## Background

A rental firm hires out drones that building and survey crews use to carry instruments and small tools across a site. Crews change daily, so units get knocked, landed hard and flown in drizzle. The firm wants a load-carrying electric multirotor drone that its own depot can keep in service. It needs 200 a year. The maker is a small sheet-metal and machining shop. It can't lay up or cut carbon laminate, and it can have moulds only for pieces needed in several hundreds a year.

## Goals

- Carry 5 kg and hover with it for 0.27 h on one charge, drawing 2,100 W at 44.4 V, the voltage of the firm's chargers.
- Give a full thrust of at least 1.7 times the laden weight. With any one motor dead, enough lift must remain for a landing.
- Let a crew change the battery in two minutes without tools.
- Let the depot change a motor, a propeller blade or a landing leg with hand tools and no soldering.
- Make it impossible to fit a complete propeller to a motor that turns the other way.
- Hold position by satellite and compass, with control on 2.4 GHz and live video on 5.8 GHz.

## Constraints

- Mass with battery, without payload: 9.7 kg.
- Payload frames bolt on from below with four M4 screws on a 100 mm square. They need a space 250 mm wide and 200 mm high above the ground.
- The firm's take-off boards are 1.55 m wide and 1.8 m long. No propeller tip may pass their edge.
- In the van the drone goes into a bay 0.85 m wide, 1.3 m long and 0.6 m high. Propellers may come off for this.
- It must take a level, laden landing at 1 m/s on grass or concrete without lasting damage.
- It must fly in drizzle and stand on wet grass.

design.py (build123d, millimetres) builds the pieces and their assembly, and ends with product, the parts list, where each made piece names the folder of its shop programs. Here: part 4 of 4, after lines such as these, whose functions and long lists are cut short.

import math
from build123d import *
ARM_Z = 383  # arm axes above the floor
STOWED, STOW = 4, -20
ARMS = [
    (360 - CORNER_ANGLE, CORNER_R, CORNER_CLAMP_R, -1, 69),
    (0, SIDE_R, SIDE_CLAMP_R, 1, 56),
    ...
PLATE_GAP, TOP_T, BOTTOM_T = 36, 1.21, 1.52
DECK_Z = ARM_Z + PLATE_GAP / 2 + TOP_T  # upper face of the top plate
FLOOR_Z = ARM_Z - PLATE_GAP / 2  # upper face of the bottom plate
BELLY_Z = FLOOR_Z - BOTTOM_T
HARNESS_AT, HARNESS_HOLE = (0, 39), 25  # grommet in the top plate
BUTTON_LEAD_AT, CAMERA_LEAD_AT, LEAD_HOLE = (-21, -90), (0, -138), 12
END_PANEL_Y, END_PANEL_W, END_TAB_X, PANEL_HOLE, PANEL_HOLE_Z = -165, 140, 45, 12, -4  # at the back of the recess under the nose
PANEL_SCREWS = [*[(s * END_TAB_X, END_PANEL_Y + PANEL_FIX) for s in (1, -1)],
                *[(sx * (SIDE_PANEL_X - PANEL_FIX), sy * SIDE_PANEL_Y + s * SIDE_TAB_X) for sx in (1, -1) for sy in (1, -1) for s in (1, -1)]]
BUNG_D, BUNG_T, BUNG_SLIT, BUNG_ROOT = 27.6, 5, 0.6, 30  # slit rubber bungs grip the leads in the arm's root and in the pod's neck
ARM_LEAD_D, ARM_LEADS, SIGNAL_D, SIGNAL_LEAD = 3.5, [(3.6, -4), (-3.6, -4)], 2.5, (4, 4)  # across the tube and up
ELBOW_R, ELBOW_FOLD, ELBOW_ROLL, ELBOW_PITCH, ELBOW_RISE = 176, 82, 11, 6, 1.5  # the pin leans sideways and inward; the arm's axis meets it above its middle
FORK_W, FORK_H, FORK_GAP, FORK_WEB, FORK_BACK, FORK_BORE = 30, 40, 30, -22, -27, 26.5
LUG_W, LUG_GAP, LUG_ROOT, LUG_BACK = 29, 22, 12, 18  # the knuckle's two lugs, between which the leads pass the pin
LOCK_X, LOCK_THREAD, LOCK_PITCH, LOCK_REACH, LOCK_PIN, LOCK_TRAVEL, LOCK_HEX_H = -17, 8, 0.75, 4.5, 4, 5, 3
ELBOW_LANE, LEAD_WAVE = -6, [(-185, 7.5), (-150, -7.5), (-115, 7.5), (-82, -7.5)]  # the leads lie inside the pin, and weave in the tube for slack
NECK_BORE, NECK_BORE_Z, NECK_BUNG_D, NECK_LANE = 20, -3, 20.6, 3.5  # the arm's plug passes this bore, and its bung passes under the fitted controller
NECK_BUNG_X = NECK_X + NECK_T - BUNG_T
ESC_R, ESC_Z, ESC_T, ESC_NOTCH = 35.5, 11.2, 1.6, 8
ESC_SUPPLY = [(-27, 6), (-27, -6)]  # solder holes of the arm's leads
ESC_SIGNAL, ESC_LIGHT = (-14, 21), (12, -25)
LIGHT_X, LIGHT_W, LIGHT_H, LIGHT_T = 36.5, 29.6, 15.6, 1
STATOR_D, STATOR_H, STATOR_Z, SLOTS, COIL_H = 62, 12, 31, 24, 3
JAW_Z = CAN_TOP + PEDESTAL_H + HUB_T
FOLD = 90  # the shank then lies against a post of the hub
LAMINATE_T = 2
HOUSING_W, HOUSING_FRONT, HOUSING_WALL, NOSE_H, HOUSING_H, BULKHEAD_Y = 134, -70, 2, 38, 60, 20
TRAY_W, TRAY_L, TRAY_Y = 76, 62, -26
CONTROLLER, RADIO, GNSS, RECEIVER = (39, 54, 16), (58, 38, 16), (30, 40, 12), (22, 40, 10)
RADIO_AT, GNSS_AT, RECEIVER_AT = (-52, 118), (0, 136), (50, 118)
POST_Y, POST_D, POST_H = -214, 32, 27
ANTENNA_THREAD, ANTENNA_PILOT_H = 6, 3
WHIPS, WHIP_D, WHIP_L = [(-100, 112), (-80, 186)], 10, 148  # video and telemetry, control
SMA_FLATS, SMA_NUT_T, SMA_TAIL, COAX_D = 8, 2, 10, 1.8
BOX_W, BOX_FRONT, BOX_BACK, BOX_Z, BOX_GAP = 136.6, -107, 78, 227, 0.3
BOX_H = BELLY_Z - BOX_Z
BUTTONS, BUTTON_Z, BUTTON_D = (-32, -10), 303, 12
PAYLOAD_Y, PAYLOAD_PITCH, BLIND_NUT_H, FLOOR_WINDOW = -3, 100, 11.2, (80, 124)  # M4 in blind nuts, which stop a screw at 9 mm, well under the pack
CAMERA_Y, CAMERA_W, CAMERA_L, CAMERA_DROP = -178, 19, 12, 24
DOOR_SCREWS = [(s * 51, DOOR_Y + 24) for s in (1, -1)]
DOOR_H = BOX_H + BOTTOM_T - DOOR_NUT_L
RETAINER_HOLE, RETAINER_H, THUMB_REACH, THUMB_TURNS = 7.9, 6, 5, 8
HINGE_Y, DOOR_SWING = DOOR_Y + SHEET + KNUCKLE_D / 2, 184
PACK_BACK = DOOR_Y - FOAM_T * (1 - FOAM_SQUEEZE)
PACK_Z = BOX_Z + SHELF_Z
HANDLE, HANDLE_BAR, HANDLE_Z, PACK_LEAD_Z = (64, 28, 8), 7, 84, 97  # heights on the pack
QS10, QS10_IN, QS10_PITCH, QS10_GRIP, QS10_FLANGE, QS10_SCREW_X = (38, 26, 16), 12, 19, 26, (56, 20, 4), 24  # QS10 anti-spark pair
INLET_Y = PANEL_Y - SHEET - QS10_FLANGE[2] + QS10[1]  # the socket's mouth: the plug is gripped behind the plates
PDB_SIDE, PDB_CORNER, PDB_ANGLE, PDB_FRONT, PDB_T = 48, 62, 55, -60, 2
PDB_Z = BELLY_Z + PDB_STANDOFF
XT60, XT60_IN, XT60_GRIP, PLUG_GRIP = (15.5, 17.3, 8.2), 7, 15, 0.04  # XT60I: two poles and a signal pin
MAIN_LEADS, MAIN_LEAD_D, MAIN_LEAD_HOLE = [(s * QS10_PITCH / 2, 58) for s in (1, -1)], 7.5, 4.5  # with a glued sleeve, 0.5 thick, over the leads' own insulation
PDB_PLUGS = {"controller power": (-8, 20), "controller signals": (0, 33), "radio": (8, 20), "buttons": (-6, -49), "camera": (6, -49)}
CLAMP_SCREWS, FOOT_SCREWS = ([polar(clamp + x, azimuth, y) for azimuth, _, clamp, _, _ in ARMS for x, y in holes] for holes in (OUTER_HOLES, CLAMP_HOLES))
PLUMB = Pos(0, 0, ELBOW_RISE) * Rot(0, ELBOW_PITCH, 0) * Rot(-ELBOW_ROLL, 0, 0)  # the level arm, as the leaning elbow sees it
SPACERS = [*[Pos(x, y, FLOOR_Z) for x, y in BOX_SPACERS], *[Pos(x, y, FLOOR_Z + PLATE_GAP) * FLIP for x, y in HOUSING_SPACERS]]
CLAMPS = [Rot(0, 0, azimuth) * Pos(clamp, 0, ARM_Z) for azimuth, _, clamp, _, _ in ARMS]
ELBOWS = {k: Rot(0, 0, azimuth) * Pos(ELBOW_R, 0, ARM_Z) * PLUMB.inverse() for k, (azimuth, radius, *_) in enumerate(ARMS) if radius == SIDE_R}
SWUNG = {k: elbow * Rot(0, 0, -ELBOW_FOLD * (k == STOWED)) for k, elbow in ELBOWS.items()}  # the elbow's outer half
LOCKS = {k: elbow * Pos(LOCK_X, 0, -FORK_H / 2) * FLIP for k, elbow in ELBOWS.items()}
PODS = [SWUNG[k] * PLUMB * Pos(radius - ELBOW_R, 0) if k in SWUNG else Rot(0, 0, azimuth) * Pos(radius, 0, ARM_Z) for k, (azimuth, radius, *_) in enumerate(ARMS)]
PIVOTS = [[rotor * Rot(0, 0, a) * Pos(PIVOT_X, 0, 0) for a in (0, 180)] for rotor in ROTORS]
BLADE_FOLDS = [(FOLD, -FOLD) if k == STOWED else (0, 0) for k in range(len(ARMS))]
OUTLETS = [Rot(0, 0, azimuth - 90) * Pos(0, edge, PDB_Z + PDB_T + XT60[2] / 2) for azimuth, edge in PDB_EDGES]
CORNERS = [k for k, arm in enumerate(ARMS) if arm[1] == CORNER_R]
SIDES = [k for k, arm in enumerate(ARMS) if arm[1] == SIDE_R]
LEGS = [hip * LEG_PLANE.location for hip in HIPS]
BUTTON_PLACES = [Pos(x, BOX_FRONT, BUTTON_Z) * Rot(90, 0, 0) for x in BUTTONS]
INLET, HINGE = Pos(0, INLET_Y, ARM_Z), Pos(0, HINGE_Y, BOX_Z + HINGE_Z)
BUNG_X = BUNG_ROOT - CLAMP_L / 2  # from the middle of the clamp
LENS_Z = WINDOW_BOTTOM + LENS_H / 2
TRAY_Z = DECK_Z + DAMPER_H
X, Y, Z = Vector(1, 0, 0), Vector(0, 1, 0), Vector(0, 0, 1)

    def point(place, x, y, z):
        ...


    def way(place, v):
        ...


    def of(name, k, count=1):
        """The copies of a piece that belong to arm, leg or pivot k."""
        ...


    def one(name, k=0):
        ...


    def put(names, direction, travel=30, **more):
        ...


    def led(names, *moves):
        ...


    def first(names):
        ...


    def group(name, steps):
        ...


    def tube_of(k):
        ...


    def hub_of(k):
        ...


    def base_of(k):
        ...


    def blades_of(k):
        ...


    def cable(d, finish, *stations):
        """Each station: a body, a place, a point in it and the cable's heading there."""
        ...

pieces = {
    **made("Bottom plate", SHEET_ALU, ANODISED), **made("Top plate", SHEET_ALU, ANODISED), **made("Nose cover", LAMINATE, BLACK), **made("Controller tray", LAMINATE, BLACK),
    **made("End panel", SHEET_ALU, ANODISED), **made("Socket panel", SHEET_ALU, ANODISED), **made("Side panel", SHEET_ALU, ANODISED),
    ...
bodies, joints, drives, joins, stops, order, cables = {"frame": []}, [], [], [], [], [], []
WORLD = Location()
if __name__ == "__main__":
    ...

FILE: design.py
    # Each lead lies in a loop under the controller, which can so be drawn off its pins and laid beside the pod
    SUPPLY_LOOP = [((-18, 2, -12), (1, 0, -0.15)), ((2, 2, -13), (1, 0, 0)), ((14, 14, -13), (0, 1, 0)), ((2, 26, -13), (-1, 0, 0)), ((-20, 15, -9), (-1, -1, 0.6))]
    SIGNAL_LOOP = [((-22, 0, -5), (1, 0, -0.2)), ((4, 0, -6), (1, 0, 0)), ((14, 10, -6), (0, 1, 0)), ((-2, 21, -6), (-1, 0, 0))]
    fitting = {}  # the steps that put each arm into its clamp
    for k, (_, radius, _, turn, heading) in enumerate(ARMS):
        rotor, pod, clamp, tube, blades = f"rotor {k + 1}", PODS[k], CLAMPS[k], tube_of(k), blades_of(k)
        out, side, up = (Vector(way(pod, v)) for v in (X, Y, Z))
        outer, inner, washers = of("Bearing outer ring", k, 2), of("Bearing inner ring", k, 2), of("Blade washer", k, 4)
        keys, waves, grommets, pins, sockets = of("Blade key", k, 2), of("Wave washer", k, 2), of("Phase grommet", k, 3), of("Phase pin", k, 3), of("Phase socket", k, 3)
        carrier, shank, opened, knuckled, weave = "frame", tube, {}, [], []
        fitting[k] = [put(f"@arm {k + 1}", Z)]
        if k in SIDES:
            n, elbow, carrier, fold, lock = SIDES.index(k), ELBOWS[k], f"side arm {k + 1}", f"elbow {k + 1}", f"lock {k + 1}"
            shank, knuckle, plunger, pin = one("Arm fork", n), one("Arm knuckle", n), one("Lock pin", n), Vector(way(elbow, Z))
            bodies[carrier] = [tube, knuckle, base_of(k), one("Knuckle rivet", n), *outer, *grommets, *pins, *sockets, *of("Pod rivet", k, 2), *of("Cover screw", k, 4), *of("Controller screw", k, 2), *of("Motor screw", k, 4),
                               *(one(name, k) for name in ("Pod base", "Neck bung", "Socket seal", "Pod cover", "Lens", "Light board", "Thermal pad", "Speed controller", "Pod key", "Stator core",
                                                           "Stator windings", "Preload washer"))]
            bodies[lock] = [plunger]
            # The lock is pulled, and the propeller stowed, before the arm swings.
            freed, ends = {lock: LOCK_TRAVEL}, [0, ELBOW_FOLD]
            if k == STOWED:
                opened = {lock: LOCK_TRAVEL, fold: ELBOW_FOLD}
            else:
                freed, ends = {**freed, rotor: turn * (STOW - heading), f"blade {k + 1}a": FOLD, f"blade {k + 1}b": -FOLD}, [-ELBOW_FOLD, 0]
            joints += [{"name": lock, "type": "slide", "on": "frame", "moves": lock, "at": point(LOCKS[k], 0, 0, 0), "axis": list(-pin), "range": [0, LOCK_TRAVEL]},
                       {"name": fold, "type": "hinge", "on": "frame", "moves": carrier, "at": point(elbow, 0, 0, 0), "axis": list(pin), "range": ends, "after": freed, "holds_by": [plunger, knuckle]}]
            stops += [{"joint": fold, "at": end, "between": [knuckle, shank]} for end in ends]
            joins.append([knuckle, tube, "glue"])
            order.append(group(f"fork {k + 1}", [first(shank), put([one("Lock body", n), plunger], -pin)]))
            knuckled = [put(knuckle, -out, 40), put(one("Knuckle rivet", n), -up)]
            fitting[k] = [put(f"@fork {k + 1}", Z), put(f"@arm {k + 1}", way(SWUNG[k], X), 50, aside={plunger: list(-LOCK_TRAVEL * pin)}), put(one("Elbow bolt", n), pin, 55), put(one("Elbow nut", n), -pin)]
            weave = [("frame", elbow * PLUMB, FORK_BACK, ELBOW_LANE), (carrier, SWUNG[k] * PLUMB, LUG_BACK, ELBOW_LANE), *[(carrier, pod, x, y) for x, y in LEAD_WAVE]]
        fitting[k] += [led(one("Lead bung", k), (BUNG_ROOT + 10) * Vector(way(clamp, -X)), 40 * Z), put(one("Upper clamp", k), Z),
                       put(of("Saddle screw", k, 2), Z), put(one("Arm plug", k), way(OUTLETS[k], Y), 10)]
        bodies[rotor] = [*(one(name, k) for name in ("Motor shaft", "Shim", "Circlip", "Bell cap", "Key pin", "Flux ring", "Magnet ring", "Hub strap")), hub_of(k),
                         *inner, *washers, *waves, *keys, *of("Hub screw", k, 4), *of("Pivot bolt", k, 2), *of("Pivot nut", k, 2)]
        unfolded = {"after": opened} if opened else {}
        joints.append({"name": rotor, "type": "hinge", "on": carrier, "moves": rotor, "at": point(pod, 0, 0, STATOR_Z), "axis": list(turn * up), **unfolded})
        # 170 rpm a volt is 0.056 N m an ampere: 14 A steady, 25 A peak; 5,600 rpm under the propeller's load take 36 V
        drives.append({"joint": rotor, "by": [one("Stator core", k), one("Magnet ring", k)], "rated": 0.8, "peak": 1.4, "speed": 33600, "brake": False})
        for i, (copy, angle) in enumerate(zip(blades, BLADE_FOLDS[k])):
            name, ends = f"blade {k + 1}{'ab'[i]}", [-FOLD - angle, FOLD - angle]
            bodies[name] = [copy]
            joints.append({"name": name, "type": "hinge", "on": rotor, "moves": name, "at": point(PIVOTS[k][i], 0, 0, JAW_Z), "axis": list(up), "range": ends, "holds_by": [waves[i], copy], **unfolded})
            stops += [{"joint": name, "at": end, "between": [copy, hub_of(k)]} for end in ends]
        joins += [[one("Dowel", k), one("Lower clamp", k), "press"], [shank, one("Upper clamp", k), "clamp"], [shank, one("Lower clamp", k), "clamp"],
                  [one("Pod base", k), tube, "glue"], [one("Socket seal", k), tube, "glue"], [one("Stator core", k), base_of(k), "glue"],
                  [one("Pod key", k), one("Pod base", k), "press"], *[[key, hub_of(k), "press"] for key in keys],
                  [outer[0], base_of(k), "press"], [inner[1], one("Motor shaft", k), "press"], [one("Motor shaft", k), one("Bell cap", k), "press"], [one("Key pin", k), one("Bell cap", k), "press"],
                  [one("Flux ring", k), one("Bell cap", k), "glue"], [one("Magnet ring", k), one("Flux ring", k), "glue"], [one("Circlip", k), one("Motor shaft", k), "snap"],
                  [one("Lead bung", k), shank, "press"], [one("Neck bung", k), one("Pod base", k), "press"], *[[grommet, one("Pod base", k), "snap"] for grommet in grommets],
                  *[[socket, one("Speed controller", k), "solder"] for socket in sockets], [one("Arm socket", k), "Distribution board-1", "solder"],
                  [one("Arm plug", k), one("Arm socket", k), "press"]]  # the plug's sprung contacts hold it, and a hand pulls it out
        order += [
            group(f"bell {k + 1}", [first(one("Flux ring", k)), put(one("Magnet ring", k), up), put(one("Bell cap", k), up), put(one("Motor shaft", k), up, 50), put(one("Key pin", k), up),
                                    put([outer[1], inner[1]], -up, 40)]),
            group(f"motor {k + 1}", [first(base_of(k)), put([outer[0], inner[0]], -up), put([one("Stator core", k), one("Stator windings", k), *pins], up, 50), put(one("Preload washer", k), up),
                                     put(f"@bell {k + 1}", up, 50), put(one("Shim", k), -up), put(one("Circlip", k), -up)]),
            group(f"controller {k + 1}", [first(one("Speed controller", k)), put(sockets, -up)]),
            group(f"hub {k + 1}", [first(hub_of(k)), put(keys, up)]),
            # Built upside down: the bolts stand in the strap and locate all that follows.
            group(f"propeller {k + 1}", [first(one("Hub strap", k)), put(of("Pivot bolt", k, 2), up), put(washers[1::2], -up), put(blades, -up), put(washers[0::2], -up), put(waves, -up),
                                         put(f"@hub {k + 1}", -up), put(of("Pivot nut", k, 2), -up)]),
            # The controller comes with its leads and their plug, which passes the open neck, the tube and the elbow; the bungs then go round the leads.
            group(f"arm {k + 1}", [first(one("Pod base", k)), put(tube, -out, 60), put(one("Socket seal", k), -out, radius), put(of("Pod rivet", k, 2)[0], side), put(of("Pod rivet", k, 2)[1], -side), *knuckled,
                                   put(grommets, up), put(one("Pod key", k), up), put(f"@motor {k + 1}", up), put(of("Motor screw", k, 4), -up, 45), put(one("Thermal pad", k), -up, 40),
                                   put(f"@controller {k + 1}", -up, 40), put(of("Controller screw", k, 2), -up, 40), led(one("Neck bung", k), (BUNG_T + 1.5) * out, -35 * up),
                                   put(one("Lens", k), -up), put(one("Light board", k), -up), put(one("Pod cover", k), -up), put(of("Cover screw", k, 4), -up),
                                   put(f"@propeller {k + 1}", up), put(of("Hub screw", k, 4), up, 40)]),
        ]
        board, root, neck = ESC_Z - ESC_T, (BUNG_X, BUNG_X + BUNG_T), (NECK_BUNG_X, NECK_BUNG_X + BUNG_T)
        for (x, y), (lane, z), s, colour in zip(ESC_SUPPLY, ARM_LEADS, (1, -1), ("black", "red")):
            cables.append(cable(ARM_LEAD_D, colour, ("frame", OUTLETS[k], (-lane, XT60_GRIP, 0), Y), *[("frame", clamp, (at, lane, z), X) for at in root],
                                *[(body, place, (at, across, z * (s < 0)), X) for body, place, at, across in weave], *[(carrier, pod, (at, s * ARM_LEAD_D / 2, NECK_BORE_Z - NECK_LANE), X) for at in neck],
                                *[(carrier, pod, (px, s * py, pz), (u, s * v, w)) for (px, py, pz), (u, v, w) in SUPPLY_LOOP], (carrier, pod, (x, y, board), Z)))
        cables.append(cable(SIGNAL_D, "white", ("frame", OUTLETS[k], (0, XT60_GRIP, 2), Y), *[("frame", clamp, (at, *SIGNAL_LEAD), X) for at in root],
                            *[(body, place, (at, across, SIGNAL_LEAD[1]), X) for body, place, at, across in weave], *[(carrier, pod, (at, 0, NECK_BORE_Z + NECK_LANE), X) for at in neck],
                            *[(carrier, pod, *station) for station in SIGNAL_LOOP], (carrier, pod, (*ESC_SIGNAL, board), Z)))
        cables.append(cable(1.6, "grey", *[(carrier, pod, *station) for station in (((*ESC_LIGHT, board), -Z), ((ESC_LIGHT[0] + 6, ESC_LIGHT[1] + 10, LENS_Z), (1, 1.4, 0)), ((LIGHT_X, 0, LENS_Z), X))]))

    for k, place in enumerate(LEGS):
        halves, shoes, soles, strip = of("Skid", k, 2), of("Skid shoe", k, 2), of("Sole", k, 2), one("Wear strip", k)
        joins += [[one("Leg", k), one("Leg socket", k), "clamp"], [one("Tee", k), one("Leg", k), "glue"],
                  *[[name, half, "glue"] for half, shoe_copy, sole_copy in zip(halves, shoes, soles) for name in (one("Tee", k), shoe_copy, sole_copy, strip)]]
        order.append(group(f"leg {k + 1}", [first(one("Tee", k)), *[put(copy, along, 40) for pair in (halves, shoes) for copy, along in zip(pair, (Y, -Y))], put(soles, -Z), put(strip, -Z),
                                            put(one("Leg", k), way(place, Z), 50), put(one("Leg rivet", k), way(place, -X))]))
    for k, place in enumerate(BUTTON_PLACES):
        name = ("safety button", "light button")[k]
        bodies[name] = [one("Button cap", k)]
        joints.append({"name": name, "type": "slide", "on": "frame", "moves": name, "at": point(place, 0, 0, 0), "axis": [0, 1, 0], "range": [0, 1.5]})

    hinge_rivets, sill_rivets, retainers, undone = of("Hinge rivet", 0, 3), of("Sill rivet", 0, 4), of("Screw retainer", 0, 2), {f"door screw {k + 1}": 360 * THUMB_TURNS for k in range(2)}
    bodies["door"] = ["Door-1", "Door leaf-1", "Battery pad-1", *retainers, *hinge_rivets]
    joints.append({"name": "door", "type": "hinge", "on": "frame", "moves": "door", "at": point(HINGE, 0, 0, 0), "axis": [-1, 0, 0], "range": [0, DOOR_SWING], "after": undone, "holds_by": "hand"})
    for k, (name, turns) in enumerate(undone.items()):
        bodies[name] = [one("Thumb screw", k)]
        joints.append({"name": name, "type": "screw", "on": "door", "moves": name, "at": [*DOOR_SCREWS[k], BOX_Z + DOOR_H], "axis": [0, 0, -1], "pitch": 0.7, "range": [0, turns], "comes_out": True})

    panels = ["End panel-1", *of("Side panel", 0, 4)]
    plate_nuts, standoffs, box_screws, spacers = of("Box nut", 0, 6) + of("Door nut", 0, 2), of("Board standoff", 0, 4) + of("Spacer stud", 0, 4), of("Box screw", 0, 10), of("Plate spacer", 0, len(SPACERS))

    joins += [*[[insert, "Housing-1", "press"] for insert in of("Insert", 0, 8)],  # set with heat
              *[[nut, "Belly box-1", "press"] for nut in of("Payload nut", 0, 4)],  # these are clinched: the sheet flows into their grooves
              *[[nut, "Bottom plate-1", "press"] for nut in plate_nuts + standoffs], *[[sleeve, "Door-1", "press"] for sleeve in retainers],
              *[[nut, name, "press"] for k, name in enumerate(panels) for nut in of("Panel nut", k, 2)], *[[nut, "Socket panel-1", "press"] for nut in of("Rear nut", 0, 2)],
              *[[pin, "Top plate-1", "press"] for pin in of("Deck stud", 0, 4)], *[[name, "Top plate-1", "glue"] for name in panels],  # epoxy, in a jig
              ["Box front-1", "Belly box-1", "weld"], ["Battery tray-1", "Belly box-1", "weld"],  # TIG, stitched
              ["Battery pad-1", "Door-1", "glue"], ["Roof pad-1", "Bottom plate-1", "glue"], *[[pad, "Belly box-1", "glue"] for pad in of("Side pad", 0, 6)],
              *[[grommet, "Bottom plate-1", "snap"] for grommet in of("Lead grommet", 0, 2)], ["Harness grommet-1", "Top plate-1", "snap"], ["Panel grommet-1", "End panel-1", "snap"],
              *[[ball, name, "snap"] for ball in of("Damper", 0, 4) for name in ("Top plate-1", "Controller tray-1")],
              ["Flight controller-1", "Controller tray-1", "glue"], *[[one(name), "Top plate-1", "glue"] for name in ("Radio", "Satellite receiver", "Control receiver")],  # foam tape
              ["Battery plug-1", "Battery socket-1", "press"]]  # held by its sprung contacts

    order += [
        *[group(f"saddle {k + 1}", [first(one("Lower clamp", k)), put(one("Dowel", k), Z)]) for k in range(6)],
        *[group(f"panel {k + 1}", [first(name), led(of("Panel nut", k, 2), 3 * Z, 20 * inward)]) for k, (name, inward) in enumerate(zip(panels, (Y, -X, -X, X, X)))],
        group("rear panel", [first("Socket panel-1"), led(of("Rear nut", 0, 2), -3 * Z, -20 * Y)]),
        group("camera", [first("Camera bracket-1"), put("Camera-1", Z), put("Camera screw-1", X), put("Camera screw-2", -X),
                         *[put([one("Buffer", k), *of("Buffer plate", k, 2)], Z) for k in range(2)], put(of("Bracket nut", 0, 2), -Z)]),
        group("power board", [first("Distribution board-1"), put(of("Arm socket", 0, 6), Z)]),
        group("box", [first("Belly box-1"), put("Battery tray-1", Z, BOX_H), put("Box front-1", -Y), put(of("Payload nut", 0, 4), Z, BOX_H),
                      *[led(of("Side pad", k, 3), 20 * inward, BOX_H * Z) for k, inward in enumerate((-X, X))],
                      *[step for k in range(2) for step in (put([one("Button body", k), one("Button cap", k)], -Y), put(one("Button nut", k), Y))]]),
        group("door", [first("Door-1"), put(retainers, -Z), put(["Door leaf-1", "Sill leaf-1"], Y), put(hinge_rivets, Y), put("Battery pad-1", -Y)]),
        group("tray", [first("Controller tray-1"), put("Flight controller-1", Z)]),
        group("deck", [first("Top plate-1"), put(of("Deck stud", 0, 4), Z), *[put(f"@panel {k + 1}", -Z) for k in range(len(panels))], put(spacers[:4], -Z),
                       put("Panel grommet-1", -Y), put("Harness grommet-1", Z), put(of("Damper", 0, 4), Z), put("@tray", Z),
                       put("Post-1", Z), put("Antenna-1", Z), put("Post collar-1", -Z), put(of("Post screw", 0, 3), -Z, 50)]),
        group("housing", [first("Housing-1"), put(of("Insert", 0, 8), Z)]),
        first("Bottom plate-1"), put(plate_nuts, Z), put(standoffs, -Z), put(of("Lead grommet", 0, 2), Z), put(of("Whip jack", 0, 2), Z), put(of("Jack nut", 0, 2), -Z), put("Roof pad-1", -Z),
        put("@camera", -Z), put(of("Buffer nut", 0, 2), Z), put("@rear panel", Z), put(of("Panel rivet", 0, 2), -Z),
        *[step for i, k in enumerate(CORNERS) for step in (put(f"@saddle {k + 1}", Z), put(of("Clamp foot screw", i, 4), -Z))],
        *[step for i, k in enumerate(SIDES) for step in (put(f"@saddle {k + 1}", Z), put(one("Leg socket", i), -Z), put(of("Socket screw", i, 4), -Z, 70))],
        put(of("Root block", 0, 2), Z), put(of("Block foot screw", 0, 4), -Z),
        put("@power board", Z), put(of("Board screw", 0, 4), Z), led("Battery socket-1", -30 * Y, 40 * Z), put(of("Inlet screw", 0, 2), Y),
        put(spacers[4:], Z), put("@box", -Z, 40), put(box_screws[:6], -Z),
        *[step for k in SIDES + CORNERS for step in fitting[k]],
        put("@deck", Z, 40), put(of("Clamp screw", 0, len(CLAMP_SCREWS)), Z, 40), put(of("Block screw", 0, 2), Z), put(of("Rear screw", 0, 2), Z),
        put(box_screws[6:], -Z), put(of("Panel screw", 0, len(PANEL_SCREWS)), -Z),
        *[step for k, place in enumerate(LEGS) for step in (put(f"@leg {k + 1}", way(place, -Z), 50), put(one("Cross washer", 2 * k + 1), way(place, -Y)), put(one("Cross bolt", k), way(place, -Y), 45),
                                                            put(one("Cross washer", 2 * k), way(place, Y)), put(one("Cross nut", k), way(place, Y)), put(one("Pinch screw", k), way(place, -Y)))],
        put(["Radio-1", "Satellite receiver-1", "Control receiver-1"], Z), put("@housing", Z, 70), put(of("Housing screw", 0, 4), Z, 70),
        put("Nose cover-1", Z), put(of("Nose screw", 0, 4), Z), put("Lid-1", Z), put(of("Lid screw", 0, 4), Z),
        put("Battery-1", Y, 170), led("@door", 8 * Y, 32 * Y - 6 * Z), put(sill_rivets, Y), put(of("Thumb screw", 0, 2), -Z), put("Battery plug-1", Y), put(of("Whip", 0, 2), -Z),
    ]

    # Rails:
    #   44.4 V (50.4 V full), 47 A in hover, 145 A peak with the pack sagged to 38 V: pack, 160 A > QS10 pair, 180 A > 8 AWG > distribution board with its shunt. The plug at the tail is the hard isolator.
    #   The common path has no fuse, so its leads are sleeved, and the board's bus is lacquered and then covered with silicone. The pack's protection trips above 400 A after 0.1 s; a short in a pod opens that arm's fuse within 5 ms, and five rotors fly on.
    #   44.4 V, 8 A in hover, 24 A peak to each pod: 30 A fuse > XT60I > 14 AWG in the tube > speed controller > three sockets and pins, 25 A peak > stator. No brake, no encoder: back EMF is read.
    #   12 V, 1 A, fused: converter on the distribution board > radio and camera.
    #   5 V, 1 A: converter on the distribution board > flight controller, which feeds the satellite and control receivers and the compass.
    #   12 V and 3.3 V in each pod: the controller's own converters > gate drivers, microcontroller and, through a transistor, the light board.
    # Signals: flight controller > signal harness > distribution board > the third pin of each arm's plug, for throttle and light. Both buttons reach the flight controller the same way.
    # Links: radio and control receiver > a coaxial lead each, through the harness grommet > jacks in the bottom plate > the whips, clear of the metal.
    # The safety button allows arming. It and the transmitter's kill switch end the throttle signal, and each controller then stops its motor.
    # Signal, light and avionics leads have two to nine cores, their return among them, and a keyed plug at one end or both; each is drawn as one cable
    pdb_top, socket_z, controller_back = PDB_Z + PDB_T, TRAY_Z + LAMINATE_T + CONTROLLER[2] / 2, TRAY_Y + CONTROLLER[1] / 2 - 2
    plug_back, lead_z = INLET_Y + QS10_GRIP, PACK_Z + PACK_LEAD_Z
    loop = (ARM_Z - lead_z) / 2

    def run(d, colour, *stations):
        cables.append(cable(d, colour, *[("frame", WORLD, at, heading) for at, heading in stations]))

    for (x, y), colour in zip(MAIN_LEADS, ("red", "black")):  # from the pack round the plate's edge to its plug, and from the socket to the board
        run(MAIN_LEAD_D, colour, ((x, PACK_BACK, lead_z), Y), ((x, plug_back, lead_z), Y), ((x, plug_back + loop, lead_z + loop), Z), ((x, plug_back, ARM_Z), -Y))
        run(MAIN_LEAD_D, colour, ((x, INLET_Y - QS10[1], ARM_Z), -Y), ((x, y + 20, pdb_top + 20), -Y), ((x, y, pdb_top), -Z))
    hx, hy = HARNESS_AT
    for name, d, colour, x, lane in (("controller power", 2.5, "red", -7, (-4, -3)), ("controller signals", 3, "white", 0, (0, -4))):
        run(d, colour, ((*PDB_PLUGS[name], pdb_top), Z), ((hx + lane[0], hy + lane[1], DECK_Z - 2), Z), ((hx + lane[0], hy + lane[1], DECK_Z + 4), Z), ((x, hy - 22, socket_z), -Y), ((x, controller_back, socket_z), -Y))
    run(2.5, "yellow", ((*PDB_PLUGS["radio"], pdb_top), Z), ((hx + 5, hy - 3, DECK_Z - 2), Z), ((hx + 5, hy - 3, DECK_Z + 3), Z), ((hx - 5, hy + 11, DECK_Z + 14), (-1, 1, 0)),
        ((RADIO_AT[0] + 7, RADIO_AT[1] - RADIO[1] / 2 + 2, DECK_Z + RADIO[2] / 2), Y))
    for x, (ux, uy), size, lane in ((-14, RADIO_AT, RADIO, 0), (14, RECEIVER_AT, RECEIVER, 3.5), (7, GNSS_AT, GNSS, 3.5)):
        run(3, "grey", ((x, controller_back, socket_z), Y), ((x, BULKHEAD_Y + 8, socket_z), Y), (((x + ux + lane) / 2, hy + 14, socket_z - 1), ((ux + lane - x) / 45, 1, -0.2)), ((ux + lane, uy - size[1] / 2 + 2, DECK_Z + size[2] / 2), Y))
    under, through = DECK_Z - TOP_T - 7, ARM_Z + PANEL_HOLE_Z
    run(2.5, "black", ((0, POST_Y, DECK_Z + POST_H - ANTENNA_PILOT_H), -Z), ((0, POST_Y, through + 10), -Z), ((0, POST_Y + 10, through), Y), ((0, END_PANEL_Y - 4, through), Y), ((0, END_PANEL_Y + 8, through), Y), ((-3, -110, under), Y), ((-16, hy - 10, under - 4), (0.3, 1, -0.1)),
        ((hx - 2, hy + 5, DECK_Z - 3), Z), ((hx - 2, hy + 16, DECK_Z + 9), Y), ((GNSS_AT[0] - 3.5, GNSS_AT[1] - GNSS[1] / 2 + 2, DECK_Z + GNSS[2] / 2), Y))
    ((vx, vy), (cx, cy)), tail = WHIPS, FLOOR_Z + SMA_TAIL
    run(COAX_D, "brown", ((RADIO_AT[0] - 7, RADIO_AT[1] - RADIO[1] / 2 + 2, DECK_Z + RADIO[2] / 2), -Y), ((hx - 18, hy + 6, DECK_Z + 8), (1, -0.4, 0)), ((hx - 7, hy + 2, DECK_Z - 1), -Z),
        ((hx - 16, hy + 2, under), (-1, 0.2, 0)), ((vx + 11, vy - 8, under), (-1, 0.7, 0)), ((vx, vy, tail), -Z))
    run(COAX_D, "brown", ((RECEIVER_AT[0] - 3.5, RECEIVER_AT[1] - RECEIVER[1] / 2 + 2, DECK_Z + RECEIVER[2] / 2), -Y), ((hx + 13, hy + 9, DECK_Z + 6), (-1, -0.8, 0)), ((hx + 4, hy + 4, DECK_Z - 1), -Z),
        ((hx - 5, hy + 9, under - 2), (-1, 0.4, 0)), ((hx - 32, hy + 36, under), (-0.4, 1, 0)), ((cx + 27, cy - 36, under), (-0.4, 1, 0)), ((cx + 9, cy - 11, under), (-0.8, 1, 0)), ((cx, cy, tail), -Z))
    for k, x in enumerate(BUTTONS):
        lane, tabs = BUTTON_LEAD_AT[0] + 3 * k - 1.5, BOX_FRONT + 21
        run(2.2, "blue", ((x, tabs, BUTTON_Z), Z), ((lane, BUTTON_LEAD_AT[1], BELLY_Z - 8), Z), ((lane, BUTTON_LEAD_AT[1], FLOOR_Z + 6), Z), ((-14 + 3 * k, -66, under - 4), (0.3, 1, 0)), ((PDB_PLUGS["buttons"][0] + 3 * k - 1.5, PDB_PLUGS["buttons"][1], pdb_top), -Z))
    run(2.5, "yellow", ((0, CAMERA_Y + CAMERA_L / 2, BELLY_Z - CAMERA_DROP), Y), ((0, CAMERA_LEAD_AT[1] - 14, BELLY_Z - CAMERA_DROP), Y), ((*CAMERA_LEAD_AT, BELLY_Z - 4), Z), ((*CAMERA_LEAD_AT, FLOOR_Z + 4), Z),
        ((3, CAMERA_LEAD_AT[1] + 20, under - 5), Y), ((PDB_PLUGS["camera"][0], PDB_PLUGS["camera"][1] - 14, under - 5), Y), ((*PDB_PLUGS["camera"], pdb_top), -Z))

    rotors = [f"rotor {k + 1}" for k in range(6)]
    left = STOWED + 1
    product = {
        "name": "Load-carrying hexacopter",
        "yearly": 200,
        "pieces": pieces, "bodies": bodies, "joins": joins, "joints": joints, "stops": stops, "drives": drives, "cables": cables, "order": order,
        "balances": True,
        "tools": [{"on": "Belly box-1", "at": [0, PAYLOAD_Y, BOX_Z], "payload_kg": 5}],
        "carries": [{"on": of("Payload nut", 0, 4), "newtons": 50}],
        "show": [
            {"move": {f"lock {left}": LOCK_TRAVEL}, "seconds": 0.2}, {"move": {f"elbow {left}": ELBOW_FOLD}, "seconds": 1.1},
            {"move": {f"lock {left}": 0}, "seconds": 0.2}, {"move": {f"blade {left}a": -FOLD, f"blade {left}b": FOLD}, "seconds": 0.5},
            {"move": {"safety button": 1.5}, "seconds": 0.2}, {"move": {"safety button": 0}, "seconds": 0.2},
            {"move": {"light button": 1.5}, "seconds": 0.2}, {"move": {"light button": 0}, "light": True, "seconds": 0.2},
            {"move": {rotor: 360 for rotor in rotors}, "seconds": 1.2},
            {"move": {rotor: 2160 for rotor in rotors}, "seconds": 2.4, "steady": True},
        ],
        "spec": {"grams": 9700, "volts": 44.4, "watts": 2100, "run_hours": 0.27,
                 "loads": [{"on": hub_of(k), "newtons": 52, "way": [0, 0, 1], "at": point(PODS[k], 0, 0, JAW_Z)} for k in range(2)]},
    }
